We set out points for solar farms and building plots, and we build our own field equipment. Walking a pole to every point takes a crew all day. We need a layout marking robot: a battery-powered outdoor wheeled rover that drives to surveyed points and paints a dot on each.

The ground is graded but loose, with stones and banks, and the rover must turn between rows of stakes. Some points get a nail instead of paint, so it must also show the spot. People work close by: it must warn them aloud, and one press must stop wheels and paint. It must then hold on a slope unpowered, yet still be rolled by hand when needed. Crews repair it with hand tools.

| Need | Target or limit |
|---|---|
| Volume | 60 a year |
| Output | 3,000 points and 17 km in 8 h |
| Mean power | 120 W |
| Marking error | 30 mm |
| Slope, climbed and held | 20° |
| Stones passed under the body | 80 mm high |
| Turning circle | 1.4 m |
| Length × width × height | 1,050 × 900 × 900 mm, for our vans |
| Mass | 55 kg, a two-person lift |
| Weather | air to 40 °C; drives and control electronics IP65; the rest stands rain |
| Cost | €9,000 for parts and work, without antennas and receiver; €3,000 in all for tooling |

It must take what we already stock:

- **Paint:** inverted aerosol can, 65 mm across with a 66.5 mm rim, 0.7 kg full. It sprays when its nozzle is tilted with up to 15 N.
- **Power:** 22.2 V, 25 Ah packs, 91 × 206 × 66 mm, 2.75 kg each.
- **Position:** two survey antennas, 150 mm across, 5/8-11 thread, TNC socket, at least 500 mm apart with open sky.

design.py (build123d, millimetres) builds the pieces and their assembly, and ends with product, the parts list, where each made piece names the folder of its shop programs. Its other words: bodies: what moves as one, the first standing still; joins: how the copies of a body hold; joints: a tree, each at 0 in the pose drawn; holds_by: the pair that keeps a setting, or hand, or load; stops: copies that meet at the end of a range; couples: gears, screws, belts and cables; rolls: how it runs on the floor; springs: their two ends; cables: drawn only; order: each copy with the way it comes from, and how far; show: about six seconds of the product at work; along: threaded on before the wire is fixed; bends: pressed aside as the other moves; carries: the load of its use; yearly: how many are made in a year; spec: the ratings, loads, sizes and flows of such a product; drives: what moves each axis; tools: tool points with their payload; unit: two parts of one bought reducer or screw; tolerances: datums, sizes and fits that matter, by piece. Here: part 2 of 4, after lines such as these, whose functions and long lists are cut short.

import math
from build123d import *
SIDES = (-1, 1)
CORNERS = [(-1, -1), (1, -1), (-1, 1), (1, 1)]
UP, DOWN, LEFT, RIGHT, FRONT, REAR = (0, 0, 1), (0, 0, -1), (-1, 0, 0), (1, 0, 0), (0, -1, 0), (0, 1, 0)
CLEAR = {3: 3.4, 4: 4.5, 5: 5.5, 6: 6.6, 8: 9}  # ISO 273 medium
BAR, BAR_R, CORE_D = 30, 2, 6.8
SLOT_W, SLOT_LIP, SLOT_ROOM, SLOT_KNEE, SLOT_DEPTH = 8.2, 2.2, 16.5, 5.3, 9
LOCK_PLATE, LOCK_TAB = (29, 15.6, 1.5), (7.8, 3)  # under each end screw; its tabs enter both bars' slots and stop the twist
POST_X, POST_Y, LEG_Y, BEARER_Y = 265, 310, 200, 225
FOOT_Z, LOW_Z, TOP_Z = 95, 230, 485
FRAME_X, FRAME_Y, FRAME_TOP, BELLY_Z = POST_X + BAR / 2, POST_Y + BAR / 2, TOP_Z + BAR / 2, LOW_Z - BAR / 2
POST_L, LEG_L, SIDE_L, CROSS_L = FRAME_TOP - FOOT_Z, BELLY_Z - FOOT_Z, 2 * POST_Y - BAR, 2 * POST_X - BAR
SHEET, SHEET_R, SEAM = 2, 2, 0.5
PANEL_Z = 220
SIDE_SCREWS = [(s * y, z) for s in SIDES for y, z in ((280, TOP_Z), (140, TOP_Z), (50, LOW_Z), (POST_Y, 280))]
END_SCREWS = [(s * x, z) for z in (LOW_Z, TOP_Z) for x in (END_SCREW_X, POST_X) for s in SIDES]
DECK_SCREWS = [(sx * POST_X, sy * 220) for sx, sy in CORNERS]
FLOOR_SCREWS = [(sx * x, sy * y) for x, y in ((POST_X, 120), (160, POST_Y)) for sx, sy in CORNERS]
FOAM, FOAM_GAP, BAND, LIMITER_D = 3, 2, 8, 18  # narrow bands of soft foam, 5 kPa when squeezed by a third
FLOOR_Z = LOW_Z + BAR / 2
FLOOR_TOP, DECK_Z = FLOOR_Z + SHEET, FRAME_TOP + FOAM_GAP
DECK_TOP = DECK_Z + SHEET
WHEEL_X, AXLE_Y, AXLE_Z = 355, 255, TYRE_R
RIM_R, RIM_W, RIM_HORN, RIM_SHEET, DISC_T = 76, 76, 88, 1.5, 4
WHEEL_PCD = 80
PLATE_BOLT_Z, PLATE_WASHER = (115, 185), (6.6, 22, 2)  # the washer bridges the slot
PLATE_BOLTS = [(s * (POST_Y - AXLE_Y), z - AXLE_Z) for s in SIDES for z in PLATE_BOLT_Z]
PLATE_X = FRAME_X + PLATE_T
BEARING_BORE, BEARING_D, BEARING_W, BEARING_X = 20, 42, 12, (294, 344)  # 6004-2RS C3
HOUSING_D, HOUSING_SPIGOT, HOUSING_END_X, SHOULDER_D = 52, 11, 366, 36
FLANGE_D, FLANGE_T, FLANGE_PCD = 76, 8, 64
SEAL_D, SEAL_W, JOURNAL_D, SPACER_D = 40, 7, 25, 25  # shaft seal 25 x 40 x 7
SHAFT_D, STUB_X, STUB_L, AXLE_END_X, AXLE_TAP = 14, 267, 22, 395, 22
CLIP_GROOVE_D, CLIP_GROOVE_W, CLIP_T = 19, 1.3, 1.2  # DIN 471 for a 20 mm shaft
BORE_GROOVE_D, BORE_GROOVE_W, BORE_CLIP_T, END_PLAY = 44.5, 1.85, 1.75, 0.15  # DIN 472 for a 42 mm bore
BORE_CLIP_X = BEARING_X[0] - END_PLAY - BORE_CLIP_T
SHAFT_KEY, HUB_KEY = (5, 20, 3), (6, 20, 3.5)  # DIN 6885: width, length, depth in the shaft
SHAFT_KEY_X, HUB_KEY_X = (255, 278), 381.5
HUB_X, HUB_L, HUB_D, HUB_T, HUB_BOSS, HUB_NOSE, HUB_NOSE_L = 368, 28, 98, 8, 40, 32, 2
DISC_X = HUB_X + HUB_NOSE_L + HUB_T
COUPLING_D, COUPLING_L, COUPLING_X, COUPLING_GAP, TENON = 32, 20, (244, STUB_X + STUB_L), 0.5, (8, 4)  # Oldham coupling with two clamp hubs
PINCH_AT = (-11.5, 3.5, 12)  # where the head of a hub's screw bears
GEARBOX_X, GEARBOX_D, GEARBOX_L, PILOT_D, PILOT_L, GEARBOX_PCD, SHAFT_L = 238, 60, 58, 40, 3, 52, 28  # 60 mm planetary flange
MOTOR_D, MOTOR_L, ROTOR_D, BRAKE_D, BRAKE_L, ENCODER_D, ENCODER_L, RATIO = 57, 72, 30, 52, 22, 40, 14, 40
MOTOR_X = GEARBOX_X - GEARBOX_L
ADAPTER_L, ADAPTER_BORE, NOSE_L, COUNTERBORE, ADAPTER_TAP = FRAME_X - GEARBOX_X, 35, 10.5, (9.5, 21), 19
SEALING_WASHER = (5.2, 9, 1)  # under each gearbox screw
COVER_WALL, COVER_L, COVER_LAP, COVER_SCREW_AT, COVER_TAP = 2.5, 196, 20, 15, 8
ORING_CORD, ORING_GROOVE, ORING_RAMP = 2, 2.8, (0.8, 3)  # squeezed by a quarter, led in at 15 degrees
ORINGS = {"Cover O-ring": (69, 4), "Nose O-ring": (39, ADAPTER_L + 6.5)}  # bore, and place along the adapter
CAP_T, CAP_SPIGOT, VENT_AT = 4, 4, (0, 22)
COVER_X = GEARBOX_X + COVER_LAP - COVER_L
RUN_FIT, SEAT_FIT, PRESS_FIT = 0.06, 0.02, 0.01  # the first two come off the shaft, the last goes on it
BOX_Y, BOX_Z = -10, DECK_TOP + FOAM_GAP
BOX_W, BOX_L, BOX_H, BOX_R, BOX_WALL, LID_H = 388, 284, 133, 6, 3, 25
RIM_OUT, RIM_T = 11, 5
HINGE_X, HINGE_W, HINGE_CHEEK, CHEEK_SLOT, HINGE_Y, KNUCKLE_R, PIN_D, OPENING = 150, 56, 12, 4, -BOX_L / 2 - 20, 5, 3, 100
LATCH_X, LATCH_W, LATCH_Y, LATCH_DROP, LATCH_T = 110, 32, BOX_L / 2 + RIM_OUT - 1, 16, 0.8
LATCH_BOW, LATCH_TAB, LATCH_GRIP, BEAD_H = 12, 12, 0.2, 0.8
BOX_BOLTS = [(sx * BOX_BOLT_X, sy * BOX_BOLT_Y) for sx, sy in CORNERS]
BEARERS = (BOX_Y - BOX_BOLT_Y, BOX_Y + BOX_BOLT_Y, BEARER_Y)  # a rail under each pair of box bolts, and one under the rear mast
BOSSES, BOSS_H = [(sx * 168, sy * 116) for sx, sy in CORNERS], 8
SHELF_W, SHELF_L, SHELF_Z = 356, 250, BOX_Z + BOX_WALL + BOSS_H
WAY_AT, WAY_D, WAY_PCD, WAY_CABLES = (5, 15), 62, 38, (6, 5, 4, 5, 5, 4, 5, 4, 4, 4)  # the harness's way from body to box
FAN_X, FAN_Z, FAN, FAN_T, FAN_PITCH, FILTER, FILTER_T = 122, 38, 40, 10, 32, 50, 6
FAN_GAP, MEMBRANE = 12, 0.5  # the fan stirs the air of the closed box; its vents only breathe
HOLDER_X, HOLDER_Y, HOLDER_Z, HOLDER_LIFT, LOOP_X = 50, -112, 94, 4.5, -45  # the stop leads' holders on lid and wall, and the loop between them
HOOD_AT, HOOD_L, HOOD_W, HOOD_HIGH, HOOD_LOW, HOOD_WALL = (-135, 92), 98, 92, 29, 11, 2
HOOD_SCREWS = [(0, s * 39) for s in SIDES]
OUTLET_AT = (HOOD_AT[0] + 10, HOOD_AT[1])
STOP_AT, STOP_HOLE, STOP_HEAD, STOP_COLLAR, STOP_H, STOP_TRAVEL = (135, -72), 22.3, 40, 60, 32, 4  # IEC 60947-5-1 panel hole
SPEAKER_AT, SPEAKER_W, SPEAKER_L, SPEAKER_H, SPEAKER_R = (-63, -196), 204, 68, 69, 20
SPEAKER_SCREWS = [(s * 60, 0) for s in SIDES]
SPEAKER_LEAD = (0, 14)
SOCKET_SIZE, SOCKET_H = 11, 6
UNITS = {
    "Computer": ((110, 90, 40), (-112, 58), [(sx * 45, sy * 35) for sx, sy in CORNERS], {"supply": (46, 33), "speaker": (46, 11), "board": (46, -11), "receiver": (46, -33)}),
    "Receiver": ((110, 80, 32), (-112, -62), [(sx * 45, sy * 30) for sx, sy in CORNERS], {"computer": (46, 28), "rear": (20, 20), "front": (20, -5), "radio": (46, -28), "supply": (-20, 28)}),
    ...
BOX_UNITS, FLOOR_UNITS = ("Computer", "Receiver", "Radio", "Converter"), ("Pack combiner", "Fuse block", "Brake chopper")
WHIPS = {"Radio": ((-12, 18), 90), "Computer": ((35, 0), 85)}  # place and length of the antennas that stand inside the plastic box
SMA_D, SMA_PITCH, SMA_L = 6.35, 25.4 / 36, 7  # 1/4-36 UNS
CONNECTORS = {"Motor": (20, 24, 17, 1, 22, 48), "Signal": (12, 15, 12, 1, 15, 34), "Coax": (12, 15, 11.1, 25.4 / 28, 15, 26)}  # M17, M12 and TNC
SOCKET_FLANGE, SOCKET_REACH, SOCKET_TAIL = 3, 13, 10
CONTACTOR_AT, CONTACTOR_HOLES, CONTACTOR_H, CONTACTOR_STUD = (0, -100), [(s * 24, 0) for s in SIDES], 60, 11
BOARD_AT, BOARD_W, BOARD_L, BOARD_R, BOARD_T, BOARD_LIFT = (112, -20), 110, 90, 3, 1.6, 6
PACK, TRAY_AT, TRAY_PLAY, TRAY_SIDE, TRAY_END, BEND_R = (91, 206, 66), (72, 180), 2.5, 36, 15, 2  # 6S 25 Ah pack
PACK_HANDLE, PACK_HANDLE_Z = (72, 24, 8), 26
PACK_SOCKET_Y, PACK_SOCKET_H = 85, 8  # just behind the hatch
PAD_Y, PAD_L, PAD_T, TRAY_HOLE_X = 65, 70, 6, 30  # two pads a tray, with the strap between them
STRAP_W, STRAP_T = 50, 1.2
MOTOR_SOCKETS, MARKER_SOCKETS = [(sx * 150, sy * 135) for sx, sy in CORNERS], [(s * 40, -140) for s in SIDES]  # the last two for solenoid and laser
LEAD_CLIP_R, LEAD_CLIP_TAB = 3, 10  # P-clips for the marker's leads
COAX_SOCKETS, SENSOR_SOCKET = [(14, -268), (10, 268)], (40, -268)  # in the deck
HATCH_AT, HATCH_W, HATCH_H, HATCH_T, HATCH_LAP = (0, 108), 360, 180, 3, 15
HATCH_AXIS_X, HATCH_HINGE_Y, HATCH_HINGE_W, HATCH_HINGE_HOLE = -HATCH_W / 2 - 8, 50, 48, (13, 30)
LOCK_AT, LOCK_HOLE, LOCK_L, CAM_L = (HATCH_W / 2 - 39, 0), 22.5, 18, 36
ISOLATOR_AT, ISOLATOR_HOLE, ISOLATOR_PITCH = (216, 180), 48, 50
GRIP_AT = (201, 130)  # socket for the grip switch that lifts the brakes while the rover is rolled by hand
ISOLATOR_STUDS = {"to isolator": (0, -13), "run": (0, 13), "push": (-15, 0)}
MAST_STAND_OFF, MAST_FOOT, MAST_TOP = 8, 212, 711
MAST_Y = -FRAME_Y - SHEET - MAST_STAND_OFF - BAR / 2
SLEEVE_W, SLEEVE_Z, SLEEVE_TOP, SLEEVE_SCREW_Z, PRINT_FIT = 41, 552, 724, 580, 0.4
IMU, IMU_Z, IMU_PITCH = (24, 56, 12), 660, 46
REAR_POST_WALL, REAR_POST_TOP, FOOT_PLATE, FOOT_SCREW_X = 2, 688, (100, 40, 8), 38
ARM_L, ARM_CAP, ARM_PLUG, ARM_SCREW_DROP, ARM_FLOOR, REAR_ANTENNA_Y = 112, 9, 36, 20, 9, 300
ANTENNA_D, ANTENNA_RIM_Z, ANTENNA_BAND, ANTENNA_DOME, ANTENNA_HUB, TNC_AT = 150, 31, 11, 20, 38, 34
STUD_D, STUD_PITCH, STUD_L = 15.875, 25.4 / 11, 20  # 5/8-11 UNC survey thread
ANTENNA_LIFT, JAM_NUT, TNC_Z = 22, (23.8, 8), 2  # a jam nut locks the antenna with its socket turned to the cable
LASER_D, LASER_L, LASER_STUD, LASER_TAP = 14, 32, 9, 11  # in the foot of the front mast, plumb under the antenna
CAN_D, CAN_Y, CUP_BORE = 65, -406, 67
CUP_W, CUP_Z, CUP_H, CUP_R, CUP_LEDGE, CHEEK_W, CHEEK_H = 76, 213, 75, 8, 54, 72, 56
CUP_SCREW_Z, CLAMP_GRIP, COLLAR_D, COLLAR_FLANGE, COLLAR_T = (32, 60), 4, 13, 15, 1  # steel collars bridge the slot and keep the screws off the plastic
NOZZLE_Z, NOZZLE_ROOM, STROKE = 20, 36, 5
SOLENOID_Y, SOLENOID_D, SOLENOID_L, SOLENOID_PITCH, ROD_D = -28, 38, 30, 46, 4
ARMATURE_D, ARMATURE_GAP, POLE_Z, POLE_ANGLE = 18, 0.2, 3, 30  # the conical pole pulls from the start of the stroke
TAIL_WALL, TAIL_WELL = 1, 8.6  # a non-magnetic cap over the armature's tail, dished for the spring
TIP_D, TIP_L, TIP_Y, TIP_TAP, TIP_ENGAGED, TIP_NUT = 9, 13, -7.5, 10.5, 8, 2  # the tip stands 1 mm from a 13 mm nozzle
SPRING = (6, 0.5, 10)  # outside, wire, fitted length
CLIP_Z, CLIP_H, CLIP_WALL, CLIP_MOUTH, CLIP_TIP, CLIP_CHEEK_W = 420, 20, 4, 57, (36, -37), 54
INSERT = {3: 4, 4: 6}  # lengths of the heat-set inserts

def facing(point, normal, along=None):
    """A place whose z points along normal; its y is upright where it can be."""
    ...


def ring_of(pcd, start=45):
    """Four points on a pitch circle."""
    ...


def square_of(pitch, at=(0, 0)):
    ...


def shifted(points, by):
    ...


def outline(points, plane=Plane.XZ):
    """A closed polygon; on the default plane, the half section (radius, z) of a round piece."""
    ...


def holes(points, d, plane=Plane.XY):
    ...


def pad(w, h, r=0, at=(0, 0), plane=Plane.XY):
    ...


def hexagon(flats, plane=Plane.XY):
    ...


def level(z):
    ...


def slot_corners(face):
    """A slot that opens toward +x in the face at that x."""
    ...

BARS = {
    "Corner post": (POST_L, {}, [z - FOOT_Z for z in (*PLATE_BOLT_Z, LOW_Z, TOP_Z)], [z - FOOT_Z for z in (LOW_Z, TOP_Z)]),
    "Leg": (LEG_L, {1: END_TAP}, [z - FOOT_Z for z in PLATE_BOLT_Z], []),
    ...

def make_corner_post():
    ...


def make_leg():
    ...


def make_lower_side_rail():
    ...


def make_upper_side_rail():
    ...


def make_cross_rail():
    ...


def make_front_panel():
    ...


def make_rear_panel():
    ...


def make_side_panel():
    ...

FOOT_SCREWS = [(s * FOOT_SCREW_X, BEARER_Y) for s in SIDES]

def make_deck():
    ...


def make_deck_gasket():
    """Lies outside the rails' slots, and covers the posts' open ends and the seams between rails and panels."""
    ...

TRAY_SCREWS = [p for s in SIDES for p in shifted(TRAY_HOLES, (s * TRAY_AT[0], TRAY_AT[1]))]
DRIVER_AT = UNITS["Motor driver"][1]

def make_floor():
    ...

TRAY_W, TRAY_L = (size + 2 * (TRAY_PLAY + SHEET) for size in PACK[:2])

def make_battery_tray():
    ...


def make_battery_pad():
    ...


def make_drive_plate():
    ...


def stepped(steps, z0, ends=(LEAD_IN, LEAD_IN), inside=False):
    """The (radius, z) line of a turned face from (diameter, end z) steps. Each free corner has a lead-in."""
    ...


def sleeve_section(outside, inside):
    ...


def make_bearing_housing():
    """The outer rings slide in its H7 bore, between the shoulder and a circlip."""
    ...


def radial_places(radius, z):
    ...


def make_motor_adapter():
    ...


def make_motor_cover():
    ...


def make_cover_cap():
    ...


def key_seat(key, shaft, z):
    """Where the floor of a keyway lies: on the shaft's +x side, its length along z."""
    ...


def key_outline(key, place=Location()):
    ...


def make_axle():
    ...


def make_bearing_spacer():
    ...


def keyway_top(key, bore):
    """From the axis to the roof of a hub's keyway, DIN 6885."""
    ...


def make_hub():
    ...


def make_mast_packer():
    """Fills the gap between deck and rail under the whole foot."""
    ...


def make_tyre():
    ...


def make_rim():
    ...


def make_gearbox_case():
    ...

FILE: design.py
def make_gearbox_output():
    """Shaft and planet carrier; the teeth aren't drawn."""
    with BuildPart() as output:
        revolve(outline([(0, SHAFT_L), (SHAFT_D / 2 - 0.5, SHAFT_L), (SHAFT_D / 2 - 0.01, SHAFT_L - 0.5), (SHAFT_D / 2 - 0.01, 6), (8.5, 6), (8.5, -18.1), (22, -18.1), (22, -26), (0, -26)]), Axis.Z)
        extrude(holes([(15 * math.cos(a * math.tau / 3), 15 * math.sin(a * math.tau / 3)) for a in range(3)], 19, level(-26)), -23.9)
        extrude(key_outline(SHAFT_KEY, key_seat(SHAFT_KEY, SHAFT_D, SHAFT_KEY_X[0] - GEARBOX_X)), SHAFT_KEY[0], mode=Mode.SUBTRACT)
    return output.part


def make_coupling_hub():
    """Slit, so that its screw clamps it on shaft and key; the slot in its face takes the disc's tenon."""
    top, pinch = keyway_top(SHAFT_KEY, SHAFT_D), Plane(facing(PINCH_AT, REAR))
    with BuildPart() as hub:
        revolve(sleeve_section(stepped([(COUPLING_D, COUPLING_L)], 0), stepped([(SHAFT_D, COUPLING_L)], 0, inside=True)), Axis.Z)
        extrude(pad(top, SHAFT_KEY[0], 0, (top / 2, 0)), COUPLING_L, mode=Mode.SUBTRACT)
        extrude(pad(COUPLING_D, 1.2, 0, (-COUPLING_D / 2, 0)), COUPLING_L, mode=Mode.SUBTRACT)
        extrude(pad(2 * COUPLING_D, TENON[0], plane=level(COUPLING_L).rotated((0, 0, 45))), -TENON[1], mode=Mode.SUBTRACT)
        for d, depth in ((7.5, COUPLING_D), (CLEAR[4], -PINCH_AT[1]), (4, -COUPLING_D)):
            extrude(holes([(0, 0)], d, pinch), depth, mode=Mode.SUBTRACT)
    return hub.part


def make_coupling_disc():
    half = (COUPLING_X[1] - COUPLING_X[0]) / 2 - COUPLING_L - COUPLING_GAP
    with BuildPart() as disc:
        extrude(holes([(0, 0)], COUPLING_D), half, both=True)
        for s in SIDES:
            extrude(pad(COUPLING_D, TENON[0] - RUN_FIT, plane=Plane.XY.rotated((0, 0, -45 * s))), s * (half + TENON[1]))
        extrude(holes([(0, 0)], COUPLING_D), COUPLING_L, both=True, mode=Mode.INTERSECT)
        extrude(holes([(0, 0)], 19.5), COUPLING_L, both=True, mode=Mode.SUBTRACT)
    return disc.part


def make_drive_vent():
    with BuildPart() as vent:
        extrude(hexagon(10), 3)
        extrude(holes([(0, 0)], 9), 6)
        extrude(holes([(0, 0)], 6), -7)
    return vent.part


def make_motor_stator():
    r, gap = MOTOR_D / 2, ROTOR_D / 2 + 0.5
    with BuildPart() as stator:
        revolve(outline([(4.03, 0), (r, 0), (r, 1 - MOTOR_L), (r - 1, -MOTOR_L), (4.03, -MOTOR_L), (4.03, 9 - MOTOR_L), (gap, 9 - MOTOR_L), (gap, -9), (4.03, -9)]), Axis.Z)
    return stator.part


def make_motor_rotor():
    """Sun gear, magnet drum, brake disc and code wheel on one shaft."""
    brake, code = -MOTOR_L - 3, -MOTOR_L - BRAKE_L - 5
    with BuildPart() as rotor:
        extrude(holes([(0, 0)], 8, level(code - 3)), GEARBOX_L - 27 - code + 3)
        for d, z, length in ((10, 9, GEARBOX_L - 36), (ROTOR_D, 9.1 - MOTOR_L, MOTOR_L - 18.2), (38, brake - 3, 3), (28, code - 1, 1)):
            extrude(holes([(0, 0)], d, level(z)), length)
    return rotor.part


def make_brake():
    with BuildPart() as brake:
        revolve(outline([(20, 0), (BRAKE_D / 2, 0), (BRAKE_D / 2, -BRAKE_L), (5, -BRAKE_L), (5, -6.2), (20, -6.2)]), Axis.Z)
    return brake.part


def make_encoder():
    with BuildPart() as encoder:
        revolve(outline([(16, 0), (ENCODER_D / 2, 0), (ENCODER_D / 2, 2 - ENCODER_L), (ENCODER_D / 2 - 2, -ENCODER_L), (0, -ENCODER_L), (0, 4 - ENCODER_L), (16, 4 - ENCODER_L)]), Axis.Z)
    return encoder.part


def make_ring(bore, outside, height):
    """Bearing rings, washers and bushes."""
    with BuildPart() as ring:
        revolve(pad((outside - bore) / 2, height, 0, ((outside + bore) / 4, height / 2), Plane.XZ), Axis.Z)
    return ring.part


def make_shaft_seal():
    lip, r = JOURNAL_D / 2, SEAL_D / 2
    with BuildPart() as seal:
        revolve(outline([(lip, 2), (lip + 1.5, 1), (lip + 2.5, SEAL_W - 1.5), (r - 1.5, SEAL_W - 1.5), (r - 1.5, 0), (r, 0), (r, SEAL_W), (lip + 0.5, SEAL_W), (lip, 3)]), Axis.Z)
    return seal.part


def make_o_ring(name):
    with BuildPart() as ring:
        Torus((ORINGS[name][0] + ORING_CORD) / 2, ORING_CORD / 2)
    return ring.part


def make_circlip(bore, outside, thickness, mouth):
    with BuildPart() as clip:
        with BuildSketch():
            Circle(outside / 2)
            Circle(bore / 2, mode=Mode.SUBTRACT)
            Rectangle(outside, mouth, align=(Align.MIN, Align.CENTER), mode=Mode.SUBTRACT)
        extrude(amount=thickness)
    return clip.part


def make_key(key):
    with BuildPart() as feather:
        extrude(key_outline(key), key[0])
    return feather.part


# ---------------------------------------------------------------- bought: enclosure and what it carries


def hinge_seat(width, root):
    """The fixed half of a hinge about x: two cheeks on a shelf, and the bar that the leaf meets when open. root: the shelf's (y, z) outline."""
    r = KNUCKLE_R
    with BuildPart() as seat:
        for s in SIDES:
            side = Plane.YZ.offset(s * width / 2)
            extrude(holes([(0, 0)], 2 * r + 2, side), -s * HINGE_CHEEK)
            extrude(pad(2 * r + 2, r + 3, 0, (0, -(r + 3) / 2), side), -s * HINGE_CHEEK)
        extrude(outline(root, Plane.YZ), width / 2, both=True)
        with Locations(Rot(OPENING, 0, 0) * Pos(0, -0.5, r + 1.5)):
            Box(width, 14, 3)
    return seat.part


def hinge_knuckle(width, reach, thickness):
    """The moving half: a knuckle between the cheeks, and its web toward +y."""
    with BuildPart() as knuckle:
        extrude(holes([(0, 0)], 2 * KNUCKLE_R - 0.6, Plane.YZ), width / 2 - HINGE_CHEEK - 0.2, both=True)
        extrude(pad(reach - 1, thickness, 0, ((reach + 1) / 2, KNUCKLE_R - thickness / 2), Plane.YZ), width / 2 - HINGE_CHEEK - 0.2, both=True)
    return knuckle.part


LATCH_PLACES = [Pos(s * LATCH_X, LATCH_Y, BOX_H - LATCH_DROP) * Rot(0, 0, 180) * Rot(90, 0, 0) for s in SIDES]
FAN_PLACE = facing((FAN_X, -BOX_L / 2, FAN_Z), FRONT)


def latch_seat():
    """Two cheeks on the box's wall, and the bar that the open latch meets."""
    wall = BOX_L / 2 - LATCH_Y - 1
    with BuildPart() as seat:
        for s in SIDES:
            extrude(outline([(-11, wall), (4, wall), (4, 4), (-11, 4)], Plane.YZ.offset(s * HINGE_W / 2)), -s * ((HINGE_W - LATCH_W) / 2 - 0.3))
        with Locations(Rot(OPENING, 0, 0) * Pos(0, PIN_D / 2 + 0.1 - 1.5, 6.5)):
            Box(HINGE_W, 3, 6)
    return seat.part


def make_enclosure():
    shelf = -HINGE_Y - BOX_L / 2 + 1
    hinge = hinge_seat(HINGE_W, [(-7, -9), (shelf, -9), (shelf, -5.5), (-7, -5.5)])
    catch = latch_seat()
    with BuildPart() as box:
        extrude(pad(BOX_W, BOX_L, BOX_R), BOX_H)
        extrude(pad(BOX_W + 2 * RIM_OUT, BOX_L + 2 * RIM_OUT, BOX_R, plane=level(BOX_H)), -RIM_T)
        with Locations(*[(s * HINGE_X, HINGE_Y, BOX_H) for s in SIDES]):
            add(hinge)
        with Locations(*[(sx * HINGE_X + sy * (HINGE_W - HINGE_CHEEK) / 2, HINGE_Y + 3, BOX_H + 1) for sx, sy in CORNERS]):  # each cheek is two ribs
            Box(CHEEK_SLOT, 2 * KNUCKLE_R + 1, 2 * KNUCKLE_R + 2, mode=Mode.SUBTRACT)
        with Locations(*LATCH_PLACES):
            add(catch)
        extrude(holes([(HINGE_Y, BOX_H), (LATCH_Y, BOX_H - LATCH_DROP)], PIN_D, Plane.YZ), BOX_W, both=True, mode=Mode.SUBTRACT)
        extrude(pad(BOX_W - 2 * BOX_WALL, BOX_L - 2 * BOX_WALL, BOX_R - BOX_WALL, plane=level(BOX_WALL)), BOX_H, mode=Mode.SUBTRACT)
        extrude(holes(BOSSES, 11, level(BOX_WALL)), BOSS_H)
        extrude(holes(BOX_BOLTS, 20), -FOAM_GAP)
        extrude(holes(BOSSES, 4, level(BOX_WALL)), BOSS_H, mode=Mode.SUBTRACT)
        extrude(holes(BOX_BOLTS, CLEAR[6]), BOX_WALL, both=True, mode=Mode.SUBTRACT)
        extrude(holes([WAY_AT], WAY_D), BOX_WALL, mode=Mode.SUBTRACT)
        extrude(holes([(0, 0)], FAN - 4, Plane(FAN_PLACE)), -BOX_WALL, mode=Mode.SUBTRACT)
        extrude(holes(square_of(FAN_PITCH), CLEAR[3], Plane(FAN_PLACE)), -BOX_WALL, mode=Mode.SUBTRACT)
    return box.part


def lid_seal_section(width):
    with BuildSketch() as band:
        RectangleRounded(BOX_W + 6 + width, BOX_L + 6 + width, BOX_R + width / 2)
        RectangleRounded(BOX_W + 6 - width, BOX_L + 6 - width, BOX_R - width / 2, mode=Mode.SUBTRACT)
    return band.sketch


def make_enclosure_lid():
    knuckle, top = hinge_knuckle(HINGE_W, -HINGE_Y - BOX_L / 2, RIM_T), level(LID_H)
    with BuildPart() as lid:
        extrude(pad(BOX_W + 2, BOX_L + 4, BOX_R), LID_H, taper=2)
        fillet(lid.faces().sort_by(Axis.Z)[-1].edges(), 2)
        extrude(pad(BOX_W + 2 * RIM_OUT, BOX_L + 2 * RIM_OUT, BOX_R), RIM_T)
        with Locations(*[(s * HINGE_X, HINGE_Y, 0) for s in SIDES]):
            add(knuckle)
        for s in SIDES:  # beads that the latches snap over
            extrude(pad(LATCH_W, 2, 0, (s * LATCH_X, BOX_L / 2 + RIM_OUT - 1), level(RIM_T)), BEAD_H)
        extrude(holes([(HINGE_Y, 0)], PIN_D + 0.2, Plane.YZ), BOX_W, both=True, mode=Mode.SUBTRACT)
        extrude(pad(BOX_W - 2 * BOX_WALL, BOX_L - 2 * BOX_WALL, BOX_R - BOX_WALL), LID_H - BOX_WALL, mode=Mode.SUBTRACT)
        extrude(lid_seal_section(5), FOAM_GAP, mode=Mode.SUBTRACT)
        for points, d in (([STOP_AT], STOP_HOLE), ([OUTLET_AT], FAN - 4), (square_of(FAN_PITCH, OUTLET_AT), CLEAR[3]), (shifted(HOOD_SCREWS, HOOD_AT), CLEAR[4])):
            extrude(holes(points, d, top), -BOX_WALL, mode=Mode.SUBTRACT)
    return lid.part


def make_lid_seal():
    with BuildPart() as seal:
        extrude(lid_seal_section(3), FOAM)
    return seal.part


def make_lid_latch():
    """Spring strip: a rolled eye, a bow of 57 N/mm, a nose that draws the lid down and snaps over its bead, and a tab that a finger pulls with 30 N."""
    t, eye, bow = LATCH_T, PIN_D / 2 + 0.1, LATCH_BOW
    low, top = eye + t / 2, LATCH_DROP + RIM_T + BEAD_H - LATCH_GRIP + t / 2
    with BuildPart() as latch:
        with BuildSketch(Plane.YZ):
            with BuildLine():
                Polyline((low, 0), (low, bow - 3), (low + 3, bow), (top - 3, bow), (top, bow - 3), (top, -1.3), (top - 0.7, -2.4), (top + 0.6, -7), (top + 4, -7), (top + LATCH_TAB, 0))
                offset(amount=t / 2, kind=Kind.INTERSECTION)
            make_face()
            Circle(eye + t)
            Circle(eye, mode=Mode.SUBTRACT)
        extrude(amount=LATCH_W / 2, both=True)
    return latch.part


def make_lead_holder():
    """Sticks on by its base; the two stop leads run through it along x, and its tie grips them."""
    with BuildPart() as holder:
        extrude(pad(20, 20, 2), 2)
        extrude(pad(6, 13), HOLDER_LIFT + 4)
        extrude(pad(9, 4.4, 2, (0, HOLDER_LIFT), Plane.YZ), 3, both=True, mode=Mode.SUBTRACT)
    return holder.part


HINGE_LIFT = KNUCKLE_R + HATCH_T + FOAM_GAP  # from the rear panel to the hatch's axis


def make_hinge_base():
    pitch, reach = HATCH_HINGE_HOLE
    seat = hinge_seat(HATCH_HINGE_W, [(6, -HINGE_LIFT), (6, -5.5), (-7, -5.5), (-7, -1), (-reach - 8, -1), (-reach - 8, -HINGE_LIFT)])
    with BuildPart() as base:
        add(seat)
        extrude(holes([(0, 0)], PIN_D, Plane.YZ), HATCH_HINGE_W / 2, both=True)
        extrude(holes([(s * pitch, -reach) for s in SIDES], 4, level(-HINGE_LIFT)), 7, mode=Mode.SUBTRACT)
    return base.part


def make_hinge_leaf():
    pitch, reach = HATCH_HINGE_HOLE
    knuckle = hinge_knuckle(HATCH_HINGE_W, 13, 8)
    with BuildPart() as leaf:
        add(knuckle)
        extrude(pad(HATCH_HINGE_W, reach - 4, 3, (0, reach / 2 + 10), level(-KNUCKLE_R)), 8)
        extrude(holes([(0, 0)], PIN_D + 0.1, Plane.YZ), HATCH_HINGE_W, both=True, mode=Mode.SUBTRACT)
        extrude(holes([(s * pitch, reach) for s in SIDES], 4, level(-KNUCKLE_R)), 7, mode=Mode.SUBTRACT)
    return leaf.part


def make_lock_housing():
    with BuildPart() as housing:
        revolve(outline([(7.05, 4), (13, 4), (14, 0), (11, 0), (11, -LOCK_L), (7.05, -LOCK_L)]), Axis.Z)
    return housing.part


def make_lock_knob():
    with BuildPart() as knob:
        revolve(outline([(0, 8), (11, 8), (11, 4.1), (7, 4.1), (7, -LOCK_L - 0.1), (0, -LOCK_L - 0.1)]), Axis.Z)
        extrude(pad(38, 7, 3, plane=level(8)), 13)
        extrude(pad(8, 8, plane=level(-LOCK_L - 0.1)), -2.8)
        extrude(holes([(0, 0)], 4, level(-LOCK_L - 3)), 9, mode=Mode.SUBTRACT)
    return knob.part


def make_lock_cam():
    """A cranked tongue, which reaches back to the inside of the rear panel."""
    rise = LOCK_L + 0.1 - HATCH_T - FOAM_GAP - SHEET
    with BuildPart() as cam:
        extrude(outline([(-9, 0), (14, 0), (19, rise), (CAM_L, rise), (CAM_L, rise - 3), (21, rise - 3), (16, -3), (-9, -3)]), 9, both=True)
        for s in SIDES:  # ramps that draw the hatch on to its gasket
            extrude(outline([(s * 9, rise - 2), (s * 9, rise), (s * 3, rise)], Plane.YZ.offset(19)), CAM_L, mode=Mode.SUBTRACT)
        extrude(pad(8.1, 8.1), -3, mode=Mode.SUBTRACT)
    return cam.part


def make_stop_body():
    with BuildPart() as body:
        revolve(outline([(6.05, 14), (13.5, 14), (14.5, 0), (11, 0), (11, -18), (0, -18), (0, -6 - STOP_TRAVEL), (8.05, -6 - STOP_TRAVEL), (8.05, 0), (6.05, 0)]), Axis.Z)
    return body.part


def make_stop_head():
    r = STOP_HEAD / 2
    with BuildPart() as head:
        revolve(outline([(0, -6), (8, -6), (8, 0), (6, 0), (6, 19), (14, 19), (r, 23), (r, STOP_H - 5), (r - 3, STOP_H - 2), (r - 10, STOP_H), (0, STOP_H)]), Axis.Z)
    return head.part


def make_contact_block():
    """Screws on to the button's bush from below; three normally closed contacts."""
    with BuildPart() as block:
        extrude(pad(32, 40, 3), -40)
        extrude(holes([(0, 0)], 22), -16, mode=Mode.SUBTRACT)
        extrude(holes(square_of(18), 6, level(-40)), -3)
    return block.part


def make_fan():
    with BuildPart() as fan:
        with BuildSketch():
            RectangleRounded(FAN, FAN, 3)
            Circle(FAN / 2 - 1.5, mode=Mode.SUBTRACT)
            Circle(9)
            with Locations(*square_of(FAN_PITCH)):
                Circle(CLEAR[3] / 2, mode=Mode.SUBTRACT)
        extrude(amount=FAN_T)
        with PolarLocations(0, 2):
            Box(FAN - 2, 3, 2, align=(Align.CENTER, Align.CENTER, Align.MIN))
            Box(3, FAN - 2, 2, align=(Align.CENTER, Align.CENTER, Align.MIN))
    return fan.part


def make_air_filter():
    with BuildPart() as frame:
        extrude(pad(FILTER, FILTER, 3), FILTER_T)
        for k in range(-2, 3):
            extrude(pad(24 if abs(k) == 2 else 40, 4, 1.5, (0, 7.5 * k), level(MEMBRANE)), FILTER_T, mode=Mode.SUBTRACT)
        extrude(holes(square_of(FAN_PITCH), 3), FILTER_T - 0.5, mode=Mode.SUBTRACT)
    return frame.part


def speaker_face(inset, y):
    return pad(SPEAKER_W - 2 * inset, SPEAKER_H - 2 * inset, SPEAKER_R - inset, (0, SPEAKER_H / 2), Plane.XZ.offset(-y))


def make_loudspeaker():
    with BuildPart() as speaker:
        extrude(speaker_face(0, SPEAKER_L / 2), SPEAKER_L - 3)
        fillet(speaker.faces().sort_by(Axis.Y)[-1].edges(), 5)
        extrude(speaker_face(4, 3 - SPEAKER_L / 2), 1.5)
        with BuildSketch(level(SPEAKER_H)):
            with Locations((-55, 0)):
                Circle(12)
                Circle(9, mode=Mode.SUBTRACT)
                Circle(4)
            with Locations((35, 0), (60, 0)):
                Circle(5)
        extrude(amount=1)
        extrude(holes(SPEAKER_SCREWS, 4), 8, mode=Mode.SUBTRACT)
        extrude(holes([SPEAKER_LEAD], 12), -8)  # sealed M12 outlet
    return speaker.part


def make_speaker_bezel():
    with BuildPart() as bezel:
        extrude(speaker_face(0, 3 - SPEAKER_L / 2), 3)
        extrude(speaker_face(4, 3 - SPEAKER_L / 2), 3, mode=Mode.SUBTRACT)
        chamfer(bezel.faces().sort_by(Axis.Y)[0].outer_wire().edges(), 1)
    return bezel.part


# ---------------------------------------------------------------- bought: sensors, power and marker


def make_antenna():
    r, rim = ANTENNA_D / 2, ANTENNA_RIM_Z
    with BuildPart() as antenna:
        with BuildSketch(Plane.XZ):
            with BuildLine():
                Polyline((0, rim + ANTENNA_BAND + ANTENNA_DOME), (0, STUD_L + 2), (STUD_D / 2, STUD_L + 2), (STUD_D / 2, 0), (ANTENNA_HUB / 2, 0), (ANTENNA_HUB / 2 + 2, 20), (r - 12, rim - 3), (r - 2, rim), (r, rim + 2), (r, rim + ANTENNA_BAND - 3))
                shoulder = TangentArc((r, rim + ANTENNA_BAND - 3), (r - 4, rim + ANTENNA_BAND + 3), tangent=(0, 1))
                TangentArc((0, rim + ANTENNA_BAND + ANTENNA_DOME), shoulder @ 1, tangent=(1, 0))
            make_face()
        revolve(axis=Axis.Z)
        extrude(holes([(-TNC_AT, 0)], CONNECTORS["Coax"][2], level(TNC_Z)), rim - 5)  # TNC socket
    return antenna.part


def make_whip(name):
    with BuildPart() as whip:
        revolve(outline([(SMA_D / 2, 1), (4.5, 1), (4.5, 22), (3.5, WHIPS[name][1] - 2), (2, WHIPS[name][1]), (0, WHIPS[name][1]), (0, SMA_L), (SMA_D / 2, SMA_L)]), Axis.Z)
    return whip.part


def make_laser():
    """Its M8 stud points up, its sunk window down."""
    r = LASER_D / 2
    with BuildPart() as laser:
        revolve(outline([(0, LASER_STUD), (3.4, LASER_STUD), (4, LASER_STUD - 0.6), (4, 0), (r, 0), (r, 1 - LASER_L), (r - 1, -LASER_L), (4, -LASER_L), (4, 6 - LASER_L), (0, 6 - LASER_L)]), Axis.Z)
        extrude(hexagon(LASER_D + 1), -5)
    return laser.part


def make_inertial_unit():
    w, length, h = IMU
    with BuildPart() as unit:
        extrude(pad(w, length, 2), 4)
        extrude(pad(w, IMU_PITCH - 10, 2), h)
        extrude(holes([(0, s * IMU_PITCH / 2) for s in SIDES], CLEAR[4]), 4, mode=Mode.SUBTRACT)
    return unit.part


def make_cased_unit(name, grooves=()):
    """A case with tapped holes below, and sockets and cooling grooves on top."""
    (w, length, h), _, fixings, sockets = UNITS[name]
    with BuildPart() as unit:
        extrude(pad(w, length, 3), h)
        for x in grooves:
            extrude(pad(4, length, 0, (x, 0), level(h)), -8, mode=Mode.SUBTRACT)
        with BuildSketch(level(h)):
            with Locations(*sockets.values()):
                Rectangle(SOCKET_SIZE, SOCKET_SIZE)
        extrude(amount=SOCKET_H)
        if name in WHIPS:
            extrude(holes([WHIPS[name][0]], SMA_D, level(h)), SMA_L)
        extrude(holes(fixings, 4), 8, mode=Mode.SUBTRACT)
    return unit.part


def make_contactor():
    with BuildPart() as contactor:
        extrude(pad(62, 44, 6), 9)
        extrude(holes([(0, 0)], 42), CONTACTOR_H - 10)
        extrude(holes([(s * CONTACTOR_STUD, 0) for s in SIDES] + [(0, -13)], 8), CONTACTOR_H)
        extrude(holes(CONTACTOR_HOLES, 4), 8, mode=Mode.SUBTRACT)
    return contactor.part


def make_isolator_body():
    with BuildPart() as body:
        extrude(pad(ISOLATOR_PITCH + 14, ISOLATOR_PITCH + 14, 6), 10)
        extrude(holes([(0, 0)], ISOLATOR_HOLE - 1), -28)
        extrude(holes(list(ISOLATOR_STUDS.values()), 8, level(-28)), -12)
        extrude(holes(square_of(ISOLATOR_PITCH), 4), 8, mode=Mode.SUBTRACT)
        revolve(outline([(0, 10), (5.05, 10), (5.05, -2), (8, -2), (8, -6.1), (0, -6.1)]), Axis.Z, mode=Mode.SUBTRACT)
    return body.part


def make_isolator_knob():
    with BuildPart() as knob:
        revolve(outline([(0, -6), (7.9, -6), (7.9, -2.1), (5, -2.1), (5, 10.2), (22, 10.2), (21, 16), (0, 16)]), Axis.Z)
        extrude(pad(11, 42, 4, plane=level(16)), 14)
    return knob.part


def make_battery():
    with BuildPart() as pack:
        extrude(pad(*PACK[:2], 3), PACK[2])
        fillet(pack.faces().sort_by(Axis.Z)[-1].edges(), 2)
        extrude(pad(22, 11, 2, (0, PACK_SOCKET_Y), level(PACK[2])), PACK_SOCKET_H)  # keyed XT90 socket
        with BuildSketch(level(PACK_HANDLE_Z)):
            with Locations((0, PACK[1] / 2)):
                RectangleRounded(PACK_HANDLE[0], 2 * PACK_HANDLE[1], 8)
                RectangleRounded(PACK_HANDLE[0] - 8, 2 * PACK_HANDLE[1] - 8, 4, mode=Mode.SUBTRACT)
        extrude(amount=PACK_HANDLE[2])
    return pack.part


def make_battery_strap():
    """Straight across under the pack, through the tray's slots, up outside its walls and over the pack."""
    x, wall, low, t = PACK[0] / 2, TRAY_W / 2, SHEET + PAD_T, STRAP_T
    inner = [(wall, low), (wall, TRAY_SIDE), (x, low + PACK[2])]
    outer = [(wall + t, low - t), (wall + t, TRAY_SIDE), (x + t, low + PACK[2] + t)]
    with BuildPart() as strap:
        for half, mode in ((outer, Mode.ADD), (inner, Mode.SUBTRACT)):
            extrude(outline(half + [(-u, v) for u, v in reversed(half)]), STRAP_W / 2, both=True, mode=mode)
    return strap.part


ARMATURE_END = SOLENOID_L + STROKE


def on_pole(r, gap=0):
    """The (radius, z) of the pole's cone, or of the armature's at that gap."""
    return (r, POLE_Z + gap + (r - ROD_D / 2) / math.tan(math.radians(POLE_ANGLE)))


def make_solenoid_body():
    """z runs from the flange toward the tail. The armature stops on the pole and on the tail cap."""
    r, rod, bore, well, w = SOLENOID_D / 2, ROD_D / 2 + 0.03, ARMATURE_D / 2 + ARMATURE_GAP, TAIL_WELL / 2, TAIL_WALL
    cap_out = [(bore + w, SOLENOID_L), (bore + w, ARMATURE_END + w), (well, ARMATURE_END + w), (well, SOLENOID_L), (rod, SOLENOID_L)]
    cap_in = [(rod, SOLENOID_L - w), (well + w, SOLENOID_L - w), (well + w, ARMATURE_END), (bore, ARMATURE_END)]
    with BuildPart() as body:
        revolve(outline([(rod, 0), (r, 0), (r, SOLENOID_L), *cap_out, *cap_in, on_pole(bore), on_pole(rod)]), Axis.Z)
        with BuildSketch():
            RectangleRounded(SOLENOID_PITCH + 8, SOLENOID_D, 4)
            Circle(rod, mode=Mode.SUBTRACT)
            with Locations(*[(s * SOLENOID_PITCH / 2, 0) for s in SIDES]):
                Circle(CLEAR[3] / 2, mode=Mode.SUBTRACT)
        extrude(amount=2)
    return body.part


ROD_END, ROD_GROOVE = SOLENOID_Y - TIP_Y + TIP_L - TIP_ENGAGED, SOLENOID_L + SPRING[2]


def make_solenoid_plunger():
    r, iron, recess, floor = ROD_D / 2, ARMATURE_D / 2, TAIL_WELL / 2 + TAIL_WALL + ARMATURE_GAP, SOLENOID_L - TAIL_WALL - ARMATURE_GAP
    armature = [on_pole(r, STROKE), on_pole(iron, STROKE), (iron, ARMATURE_END), (recess, ARMATURE_END), (recess, floor), (r, floor)]
    tail = [(r, ROD_GROOVE), (1.6, ROD_GROOVE), (1.6, ROD_GROOVE + 0.65), (r, ROD_GROOVE + 0.65), (r, ROD_GROOVE + 2.5), (0, ROD_GROOVE + 2.5)]
    with BuildPart() as plunger:
        revolve(outline([(0, ROD_END), (r, ROD_END), *armature, *tail]), Axis.Z)
    return plunger.part


def make_rod_boot():
    with BuildPart() as boot:
        revolve(outline([(6, 0), (6, 2.5), (3, 4.5), (ROD_D / 2, 4.5), (ROD_D / 2, 3.7), (4.8, 2), (4.8, 0)]), Axis.Z)
    return boot.part


# ---------------------------------------------------------------- bought: fasteners

BUTTON = {3: (5.7, 1.65, 2), 4: (7.6, 2.2, 2.5), 6: (10.5, 3.3, 4), 8: (14, 4.4, 5)}  # ISO 7380: head, height, key
SOCKET = {4: (7, 3), 5: (8.5, 4), 6: (10, 5)}  # ISO 4762: head, key


def shank(d, length):
    return [(d / 2, 0), (d / 2, d / 10 - length), (d * 0.4, -length), (0, -length)]


def make_button_screw(d, length):
    head, h, key = BUTTON[d]
    with BuildPart() as screw:
        revolve(outline([(0, h), (head * 0.2, h), (head * 0.45, h * 0.4), (head / 2, h * 0.15), (head / 2, 0), *shank(d, length)]), Axis.Z)
        extrude(hexagon(key * 0.9, level(h)), -h * 0.6, mode=Mode.SUBTRACT)
    return screw.part


def make_cap_screw(d, length):
    head, key = SOCKET[d]
    with BuildPart() as screw:
        revolve(outline([(0, d), (head * 0.45, d), (head / 2, d * 0.9), (head / 2, 0), *shank(d, length)]), Axis.Z)
        extrude(hexagon(key, level(d)), -d * 0.55, mode=Mode.SUBTRACT)
    return screw.part


def make_flanged_screw():
    with BuildPart() as screw:
        revolve(outline([(0, 3), (2, 3), (4, 1), (6.5, 0.8), (6.5, 0), *shank(4, 8)]), Axis.Z)
        extrude(hexagon(2.5, level(3)), -2, mode=Mode.SUBTRACT)
    return screw.part


def make_hex_bolt(length):
    with BuildPart() as bolt:
        revolve(outline([(0, 0), *shank(8, length)]), Axis.Z)
        extrude(hexagon(13), 5.3)
    return bolt.part


def make_nut(d, flats, height, flange=0):
    with BuildPart() as nut:
        extrude(hexagon(flats), height)
        if flange:
            extrude(holes([(0, 0)], flange), 1.2)
        extrude(holes([(0, 0)], d), height, mode=Mode.SUBTRACT)
    return nut.part

def make_slot_nut(d):
    """z = 0 on the profile's face, x along its slot. A sprung ball in its back bears on the slot's floor and keeps it where it is put."""
    flank = [(SLOT_W / 2 - 0.2, -0.6), (SLOT_W / 2 - 0.2, -SLOT_LIP), (SLOT_ROOM / 2 - 0.3, -SLOT_LIP), (SLOT_ROOM / 2 - 0.3, -5), (5.5, -7.4)]
    with BuildPart() as nut:
        extrude(outline(flank + [(-y, z) for y, z in reversed(flank)], Plane.YZ), 8, both=True)
        extrude(holes([(0, 0)], d), -SLOT_DEPTH, mode=Mode.SUBTRACT)
        revolve(outline([(0, -7.4), (1.6, -7.4), (1.3, -8.3), (0.6, -SLOT_DEPTH), (0, -SLOT_DEPTH)], Plane.XZ.shift_origin((6, 0, 0))), Axis((6, 0, 0), UP))
    return nut.part


def make_frame_lock():
    """z = 0 under the screw's head, x along the slot that it lies in."""
    (length, width, t), (tab, reach) = LOCK_PLATE, LOCK_TAB
    with BuildPart() as lock:
        extrude(pad(length - 2 * t, width), -t)
        for s in SIDES:
            extrude(pad(t, tab, 0, (s * (length - t) / 2, 0)), -t - SLOT_LIP - reach)
        extrude(holes([(0, 0)], 8.4), -t, mode=Mode.SUBTRACT)
    return lock.part


def make_clinch_nut():
    with BuildPart() as nut:
        revolve(outline([(2, -0.9), (2.7, -0.9), (2.7, 0), (3.95, 0), (3.95, 2), (2, 2)]), Axis.Z)
    return nut.part


def make_insert(d):
    with BuildPart() as insert:
        revolve(pad(0.5, INSERT[d], 0, (d / 2 + 0.25, -INSERT[d] / 2), Plane.XZ), Axis.Z)
    return insert.part


def make_pin():
    with BuildPart() as pin:
        extrude(holes([(0, 0)], PIN_D), HINGE_W - 1)
        chamfer(pin.edges().filter_by(GeomType.CIRCLE), 0.3)
    return pin.part


GLAND = (16, 19, 21.2, 25, 9.2)  # thread, flats, cap, height, cable bore


def make_gland():
    d, flats, cap, height, bore = GLAND
    with BuildPart() as gland:
        revolve(outline([(0, -8), (d / 2, -8), (d / 2, 5.5), (cap / 2, 5.5), (cap / 2, height - 5), (cap * 0.36, height), (0, height)]), Axis.Z)
        extrude(hexagon(flats), 3.5)
        extrude(holes([(0, 0)], bore), height, both=True, mode=Mode.SUBTRACT)
    return gland.part


def make_socket(kind):
    """z = 0 on the panel's outer face."""
    d, flats, coupling = CONNECTORS[kind][:3]
    with BuildPart() as receptacle:
        extrude(holes([(0, 0)], d), -SOCKET_TAIL)
        extrude(hexagon(flats), SOCKET_FLANGE)
        extrude(holes([(0, 0)], coupling), SOCKET_REACH)
    return receptacle.part


def make_plug(kind):
    """As it sits on its socket."""
    coupling, _, d, reach = CONNECTORS[kind][2:]
    mouth, ring = SOCKET_FLANGE + 0.5, SOCKET_REACH + 3
    with BuildPart() as shell:
        revolve(outline([(coupling / 2, mouth), (d / 2, mouth), (d / 2, ring), (d / 2 - 1, ring), (d / 2 - 1.5, reach - 8), (d / 3 - 1, reach), (0, reach), (0, SOCKET_REACH), (coupling / 2, SOCKET_REACH)]), Axis.Z)
    return shell.part


def make_socket_cap():
    """Closes the grip switch's socket."""
    coupling, _, d, _ = CONNECTORS["Signal"][2:]
    mouth, top = SOCKET_FLANGE + 0.5, SOCKET_REACH + 2
    with BuildPart() as cap:
        revolve(outline([(coupling / 2, mouth), (d / 2, mouth), (d / 2, top), (0, top), (0, SOCKET_REACH), (coupling / 2, SOCKET_REACH)]), Axis.Z)
    return cap.part


def make_collar():
    with BuildPart() as collar:
        revolve(outline([(3.2, COLLAR_T), (COLLAR_FLANGE / 2, COLLAR_T), (COLLAR_FLANGE / 2, 0), (COLLAR_D / 2, 0), (COLLAR_D / 2, -CLAMP_GRIP), (3.2, -CLAMP_GRIP)]), Axis.Z)
    return collar.part


def make_lead_clip():
    """The screw is at the origin, the loop toward -x."""
    loop = (-LEAD_CLIP_TAB, LEAD_CLIP_R)
    with BuildPart() as clip:
        extrude(pad(LEAD_CLIP_TAB + 5, 12, 0, ((5 - LEAD_CLIP_TAB) / 2, 0)), 1)
        extrude(holes([loop], 2 * LEAD_CLIP_R, Plane.XZ), 6, both=True)
        extrude(holes([loop], 4, Plane.XZ), 6, both=True, mode=Mode.SUBTRACT)
        extrude(holes([(0, 0)], CLEAR[4]), 1, mode=Mode.SUBTRACT)
    return clip.part


def make_slot_plug():
    with BuildPart() as plug:
        extrude(outline(slot_corners(BAR / 2), Plane.XY), 10)
    return plug.part


WAY_HOLES = [(WAY_PCD / 2 * math.cos(k * math.tau / len(WAY_CABLES)), WAY_PCD / 2 * math.sin(k * math.tau / len(WAY_CABLES))) for k in range(len(WAY_CABLES))]


def make_harness_grommet():
    """Snaps through deck, box floor and electronics plate; its membrane grips each cable."""
    r, height = WAY_D / 2, SHELF_Z + SHEET - DECK_Z
    with BuildPart() as grommet:
        revolve(outline([(0, 1), (r - 2, 1), (r - 2, -2.5), (r - 0.2, -2.5), (r + 0.5, 0), (r, 0), (r, height), (r + 3, height), (r + 3, height + 1.5), (r - 2, height + 1.5), (r - 2, 4), (0, 4)]), Axis.Z)
        for at, d in zip(WAY_HOLES, WAY_CABLES):
            extrude(holes([at], d), 4, mode=Mode.SUBTRACT)
    return grommet.part

# ---------------------------------------------------------------- where the pieces lie


def on(place, points, z=0, way=UP):
    """Places at the given points of a face."""
    return [place * facing((x, y, z), way) for x, y in points]


def lying(start, way):
    return Plane(start, x_dir=RIGHT if way == REAR else REAR, z_dir=way).location


def end_screw(bar, length, end):
    """The place of a screw in a bar's end; its x runs along the slot of the post or side rail that the bar meets."""
    head = bar * facing((0, 0, end * length + (2 * end - 1) * (SLOT_LIP + LOCK_PLATE[2])), (0, 0, 2 * end - 1))
    return facing(head.position, Plane(head).z_dir, UP if abs(head.position.Y) > SIDE_L / 2 else REAR)


BAR_PLACES = {
    "Corner post": [Pos(sx * POST_X, sy * POST_Y, FOOT_Z) for sx, sy in CORNERS],
    "Leg": [Pos(sx * POST_X, sy * LEG_Y, FOOT_Z) for sx, sy in CORNERS],
    "Lower side rail": [lying((s * POST_X, -SIDE_L / 2, LOW_Z), REAR) for s in SIDES],
    "Upper side rail": [lying((s * POST_X, -SIDE_L / 2, TOP_Z), REAR) for s in SIDES],
    "Cross rail": [lying((-CROSS_L / 2, y, z), RIGHT) for z, rows in ((LOW_Z, (-LEG_Y, LEG_Y, -POST_Y, POST_Y)), (TOP_Z, (*BEARERS, -POST_Y, POST_Y))) for y in rows],
    "Front mast": [Pos(0, MAST_Y, MAST_FOOT)],
}
# The head of each end screw lies in the slot of the bar that it meets; the last two carry the front mast.
END_SCREW_OWNERS = [(f"{name}-{k + 1}", end_screw(place, BARS[name][0], end)) for name, places in BAR_PLACES.items() if name != "Front mast" for k, place in enumerate(places) for end in BARS[name][1]]
FRAME_SCREWS = [place for _, place in END_SCREW_OWNERS] + [facing((0, MAST_Y + BAR / 2 - SLOT_LIP, z), FRONT) for z in (LOW_Z, TOP_Z)]

# Slot nuts, each on its profile's face
END_NUTS = [facing((x, s * FRAME_Y, z), (0, s, 0), UP if abs(x) == POST_X else RIGHT) for s in SIDES for x, z in END_SCREWS]
SIDE_NUTS = [facing((s * FRAME_X, y, z), (s, 0, 0), UP if abs(y) == POST_Y else REAR) for s in SIDES for y, z in SIDE_SCREWS]
FLOOR_NUTS = [facing((x, y, FLOOR_Z), UP, REAR if abs(x) == POST_X else RIGHT) for x, y in FLOOR_SCREWS]
DECK_NUTS = [facing((x, y, FRAME_TOP), UP, REAR) for x, y in DECK_SCREWS]
FOOT_NUTS = [facing((x, y, FRAME_TOP), UP, RIGHT) for x, y in FOOT_SCREWS]
BOX_NUTS = [facing((x, BOX_Y + y, FRAME_TOP), UP, RIGHT) for x, y in BOX_BOLTS]
MARKER_NUTS = [*[facing((BAR / 2, MAST_Y, z), RIGHT, UP) for z in (*(CUP_Z + z for z in CUP_SCREW_Z), SLEEVE_SCREW_Z)], facing((0, MAST_Y - BAR / 2, CLIP_Z + CLIP_H / 2), FRONT, UP)]
SENSOR_NUTS = [facing((0, MAST_Y + BAR / 2, IMU_Z + s * IMU_PITCH / 2), REAR, UP) for s in SIDES]
LEAD_NUTS = [facing((x + LEAD_CLIP_TAB, -y, BELLY_Z), DOWN, RIGHT) for x, _ in MARKER_SOCKETS for y in (POST_Y, LEG_Y)]
NUT_PLACES = {
    "Slot nut M6": END_NUTS + SIDE_NUTS + FLOOR_NUTS + DECK_NUTS + FOOT_NUTS + BOX_NUTS + MARKER_NUTS,
    "Slot nut M8": [facing((0, -FRAME_Y, z), FRONT, RIGHT) for z in (LOW_Z, TOP_Z)],
    "Slot nut M4": SENSOR_NUTS + LEAD_NUTS,
}

FLOOR, DECK, BOX = Pos(0, 0, FLOOR_Z), Pos(0, 0, DECK_Z), Pos(0, BOX_Y, BOX_Z)
LID, SHELF, CUP = BOX * Pos(0, 0, BOX_H), Pos(0, BOX_Y, SHELF_Z), Pos(0, CAN_Y, CUP_Z)
REAR_WALL = facing((0, FRAME_Y, PANEL_Z), REAR)
HATCH = REAR_WALL * Pos(*HATCH_AT, SHEET + FOAM_GAP)
HATCH_HINGES = [HATCH * Pos(HATCH_AXIS_X, s * HATCH_HINGE_Y, HATCH_T + KNUCKLE_R) * Rot(0, 0, -90) for s in SIDES]
LOCK, ISOLATOR, GRIP = HATCH * Pos(*LOCK_AT, HATCH_T), REAR_WALL * Pos(*ISOLATOR_AT, SHEET), REAR_WALL * Pos(*GRIP_AT, SHEET)
STOP, SOLENOID = LID * Pos(*STOP_AT, LID_H + 1.5), CUP * facing((0, SOLENOID_Y, NOZZLE_Z), FRONT)
SPEAKER, BOARD = Pos(*SPEAKER_AT, DECK_TOP), SHELF * Pos(*BOARD_AT, SHEET + BOARD_LIFT)
TRAYS = [Pos(s * TRAY_AT[0], TRAY_AT[1], FLOOR_TOP) for s in SIDES]
ARM = Pos(0, BEARER_Y, REAR_POST_TOP)
STEMS = [Pos(0, MAST_Y, MAST_TOP), Pos(0, REAR_ANTENNA_Y, REAR_POST_TOP + ARM_CAP) * Rot(0, 0, -120)]
UNIT_PLACES = {name: [SHELF * Pos(*UNITS[name][1], SHEET)] for name in BOX_UNITS}
UNIT_PLACES["Motor driver"] = [Pos(s * DRIVER_AT[0], DRIVER_AT[1], FLOOR_TOP) * Rot(0, 0, 90 - 90 * s) for s in SIDES]
UNIT_PLACES.update({name: [Pos(*UNITS[name][1], FLOOR_TOP)] for name in FLOOR_UNITS})
SOCKET_PLACES = {"Motor": on(FLOOR, MOTOR_SOCKETS, 0, DOWN), "Signal": on(FLOOR, MARKER_SOCKETS, 0, DOWN) + on(DECK, [SENSOR_SOCKET], SHEET), "Coax": on(DECK, COAX_SOCKETS, SHEET)}
ANTENNA_PLUGS = [stem * facing((-TNC_AT, 0, ANTENNA_LIFT + TNC_Z + SOCKET_REACH), DOWN) for stem in STEMS]
WHIP_PLACES = {name: UNIT_PLACES[name][0] * Pos(*at, UNITS[name][0][2]) for name, (at, _) in WHIPS.items()}
HOLDERS = [LID * facing((HOLDER_X, HOLDER_Y, LID_H - BOX_WALL), DOWN), BOX * facing((HOLDER_X, BOX_WALL - BOX_L / 2, HOLDER_Z), REAR)]
COUPLING_HUBS = [Pos(0, 0, COUPLING_X[0]), Pos(0, 0, COUPLING_X[1]) * Rot(180, 0, 0)]
AXLES = [facing((0, sy * AXLE_Y, AXLE_Z), (sx, 0, 0)) for sx, sy in CORNERS]  # z runs outward from the middle plane


def each_axle(shape, x, places=(Location(),)):
    """Copies for all four drives, x from the middle plane."""
    return [axle * Pos(0, 0, x) * place * shape for axle in AXLES for place in places]


def copies(shape, places, lift=0):
    return [place * Pos(0, 0, lift) * shape for place in places]


if __name__ == "__main__":
    here, flipped = Location(), Rot(180, 0, 0)
    bearing_pair = [Pos(0, 0, x) for x in BEARING_X]
    m3x8, m4x8, m6x12, m6x20 = make_button_screw(3, 8), make_button_screw(4, 8), make_button_screw(6, 12), make_button_screw(6, 20)
    air_filter = make_air_filter()
    inside_lid = LID_H - BOX_WALL
    assembly = Compound(children=[
        *copies(make_corner_post(), BAR_PLACES["Corner post"]),  # Corner post
        *copies(make_leg(), BAR_PLACES["Leg"]),  # Leg
        *copies(make_lower_side_rail(), BAR_PLACES["Lower side rail"]),  # Lower side rail
        *copies(make_upper_side_rail(), BAR_PLACES["Upper side rail"]),  # Upper side rail
        *copies(make_cross_rail(), BAR_PLACES["Cross rail"]),  # Cross rail
        *copies(make_button_screw(8, 20), FRAME_SCREWS),  # Frame screw
        *copies(make_frame_lock(), FRAME_SCREWS[:len(END_SCREW_OWNERS)]),  # Frame lock
        *copies(make_slot_nut(6), NUT_PLACES["Slot nut M6"]),  # Slot nut M6
        *copies(make_slot_nut(8), NUT_PLACES["Slot nut M8"]),  # Slot nut M8
        *copies(make_slot_nut(4), NUT_PLACES["Slot nut M4"]),  # Slot nut M4
        facing((0, -FRAME_Y, PANEL_Z), FRONT) * make_front_panel(),  # Front panel-1
        REAR_WALL * make_rear_panel(),  # Rear panel-1
        *copies(make_side_panel(), [facing((s * FRAME_X, 0, PANEL_Z), (s, 0, 0)) for s in SIDES]),  # Side panel
        FLOOR * make_floor(),  # Floor-1
        *copies(make_slot_plug(), [facing((sx * POST_X, sy * POST_Y, FLOOR_Z), UP, way) for sx, sy in CORNERS for way in ((-sx, 0, 0), (0, -sy, 0))]),  # Slot plug
        *copies(make_button_screw(6, 10), END_NUTS + SIDE_NUTS + FLOOR_NUTS, SHEET),  # Panel screw
        Pos(0, 0, FRAME_TOP) * make_deck_gasket(),  # Deck gasket-1
        *copies(make_ring(6.4, LIMITER_D, FOAM_GAP), DECK_NUTS + BOX_NUTS),  # Deck spacer
        Pos(0, BEARER_Y, FRAME_TOP) * make_mast_packer(),  # Mast packer-1
        DECK * make_deck(),  # Deck-1
        *copies(m6x12, DECK_NUTS, FOAM_GAP + SHEET),  # Deck screw
        # wheel drives
        *each_axle(make_drive_plate(), FRAME_X),  # Drive plate
        *each_axle(make_cap_screw(6, 55), PLATE_X, on(here, PLATE_BOLTS)),  # Plate bolt
        *each_axle(make_ring(*PLATE_WASHER), FRAME_X - BAR, on(here, PLATE_BOLTS, 0, DOWN)),  # Plate washer
        *each_axle(make_nut(6, 10, 7, 14.2), FRAME_X - BAR - PLATE_WASHER[2], on(here, PLATE_BOLTS, 0, DOWN)),  # Plate nut
        *each_axle(make_bearing_housing(), PLATE_X),  # Bearing housing
        *each_axle(make_cap_screw(6, 35), PLATE_X + FLANGE_T, on(here, ring_of(FLANGE_PCD))),  # Housing screw
        *each_axle(make_ring(27.4, BEARING_D, BEARING_W), 0, bearing_pair),  # Bearing outer ring
        *each_axle(make_ring(BEARING_BORE, 27, BEARING_W), 0, bearing_pair),  # Bearing inner ring
        *each_axle(make_bearing_spacer(), BEARING_X[0] + BEARING_W),  # Bearing spacer
        *each_axle(make_circlip(CLIP_GROOVE_D, 24.2, CLIP_T, 3), BEARING_X[0] - CLIP_T),  # Axle circlip
        *each_axle(make_circlip(SHOULDER_D, BORE_GROOVE_D, BORE_CLIP_T, 10), BORE_CLIP_X),  # Housing circlip
        *each_axle(make_shaft_seal(), HOUSING_END_X - SEAL_W),  # Shaft seal
        *each_axle(make_axle(), STUB_X),  # Axle
        *each_axle(make_key(SHAFT_KEY), 0, [key_seat(SHAFT_KEY, SHAFT_D, x) for x in SHAFT_KEY_X]),  # Shaft key
        *each_axle(make_key(HUB_KEY), 0, [key_seat(HUB_KEY, BEARING_BORE, HUB_KEY_X)]),  # Hub key
        *each_axle(make_coupling_hub(), 0, COUPLING_HUBS),  # Coupling hub
        *each_axle(make_coupling_disc(), sum(COUPLING_X) / 2),  # Coupling disc
        *each_axle(make_cap_screw(4, 12), 0, [hub * facing(PINCH_AT, REAR) for hub in COUPLING_HUBS]),  # Coupling screw
        *each_axle(make_motor_adapter(), GEARBOX_X),  # Motor adapter
        *each_axle(make_ring(*SEALING_WASHER), FRAME_X - COUNTERBORE[1], on(here, ring_of(GEARBOX_PCD, 0))),  # Sealing washer
        *each_axle(make_cap_screw(5, 30), FRAME_X - COUNTERBORE[1] + SEALING_WASHER[2], on(here, ring_of(GEARBOX_PCD, 0))),  # Gearbox screw
        *each_axle(make_gearbox_case(), GEARBOX_X),  # Gearbox case
        *each_axle(make_gearbox_output(), GEARBOX_X),  # Gearbox output
        *each_axle(make_motor_stator(), MOTOR_X),  # Motor stator
        *each_axle(make_motor_rotor(), MOTOR_X),  # Motor rotor
        *each_axle(make_brake(), MOTOR_X - MOTOR_L),  # Brake
        *each_axle(make_encoder(), MOTOR_X - MOTOR_L - BRAKE_L),  # Encoder
        *each_axle(make_o_ring("Cover O-ring"), GEARBOX_X + ORINGS["Cover O-ring"][1]),  # Cover O-ring
        *each_axle(make_o_ring("Nose O-ring"), GEARBOX_X + ORINGS["Nose O-ring"][1]),  # Nose O-ring
        *each_axle(make_motor_cover(), COVER_X),  # Motor cover
        *each_axle(make_cover_cap(), COVER_X),  # Cover cap
        *each_axle(make_gland(), COVER_X - CAP_T, [flipped]),  # Cover gland
        *each_axle(make_drive_vent(), COVER_X - CAP_T, on(here, [VENT_AT], 0, DOWN)),  # Drive vent
        *each_axle(m4x8, GEARBOX_X, radial_places(FLANGE_D / 2, COVER_SCREW_AT)),  # Cover screw
        *each_axle(make_hub(), HUB_X),  # Hub
        *each_axle(make_ring(8.4, 30, 3), HUB_X + HUB_L),  # Hub washer
        *each_axle(make_hex_bolt(20), HUB_X + HUB_L + 3),  # Hub bolt
        *each_axle(make_rim(), WHEEL_X),  # Rim
        *copies(make_tyre(), [Pos(sx * WHEEL_X, sy * AXLE_Y, AXLE_Z) * Rot(0, 90, 0) for sx, sy in CORNERS]),  # Tyre
        *each_axle(make_hex_bolt(12), DISC_X + DISC_T, on(here, ring_of(WHEEL_PCD))),  # Wheel bolt
        # power, in the body
        *copies(make_battery_tray(), TRAYS),  # Battery tray
        *copies(make_clinch_nut(), on(FLOOR, TRAY_SCREWS, 0, DOWN)),  # Clinch nut
        *copies(m4x8, on(FLOOR, TRAY_SCREWS, 2 * SHEET)),  # Tray screw
        *copies(make_battery_pad(), [tray * Pos(0, s * PAD_Y) for tray in TRAYS for s in SIDES], SHEET),  # Battery pad
        *copies(make_battery(), TRAYS, SHEET + PAD_T),  # Battery
        *copies(make_battery_strap(), TRAYS),  # Battery strap
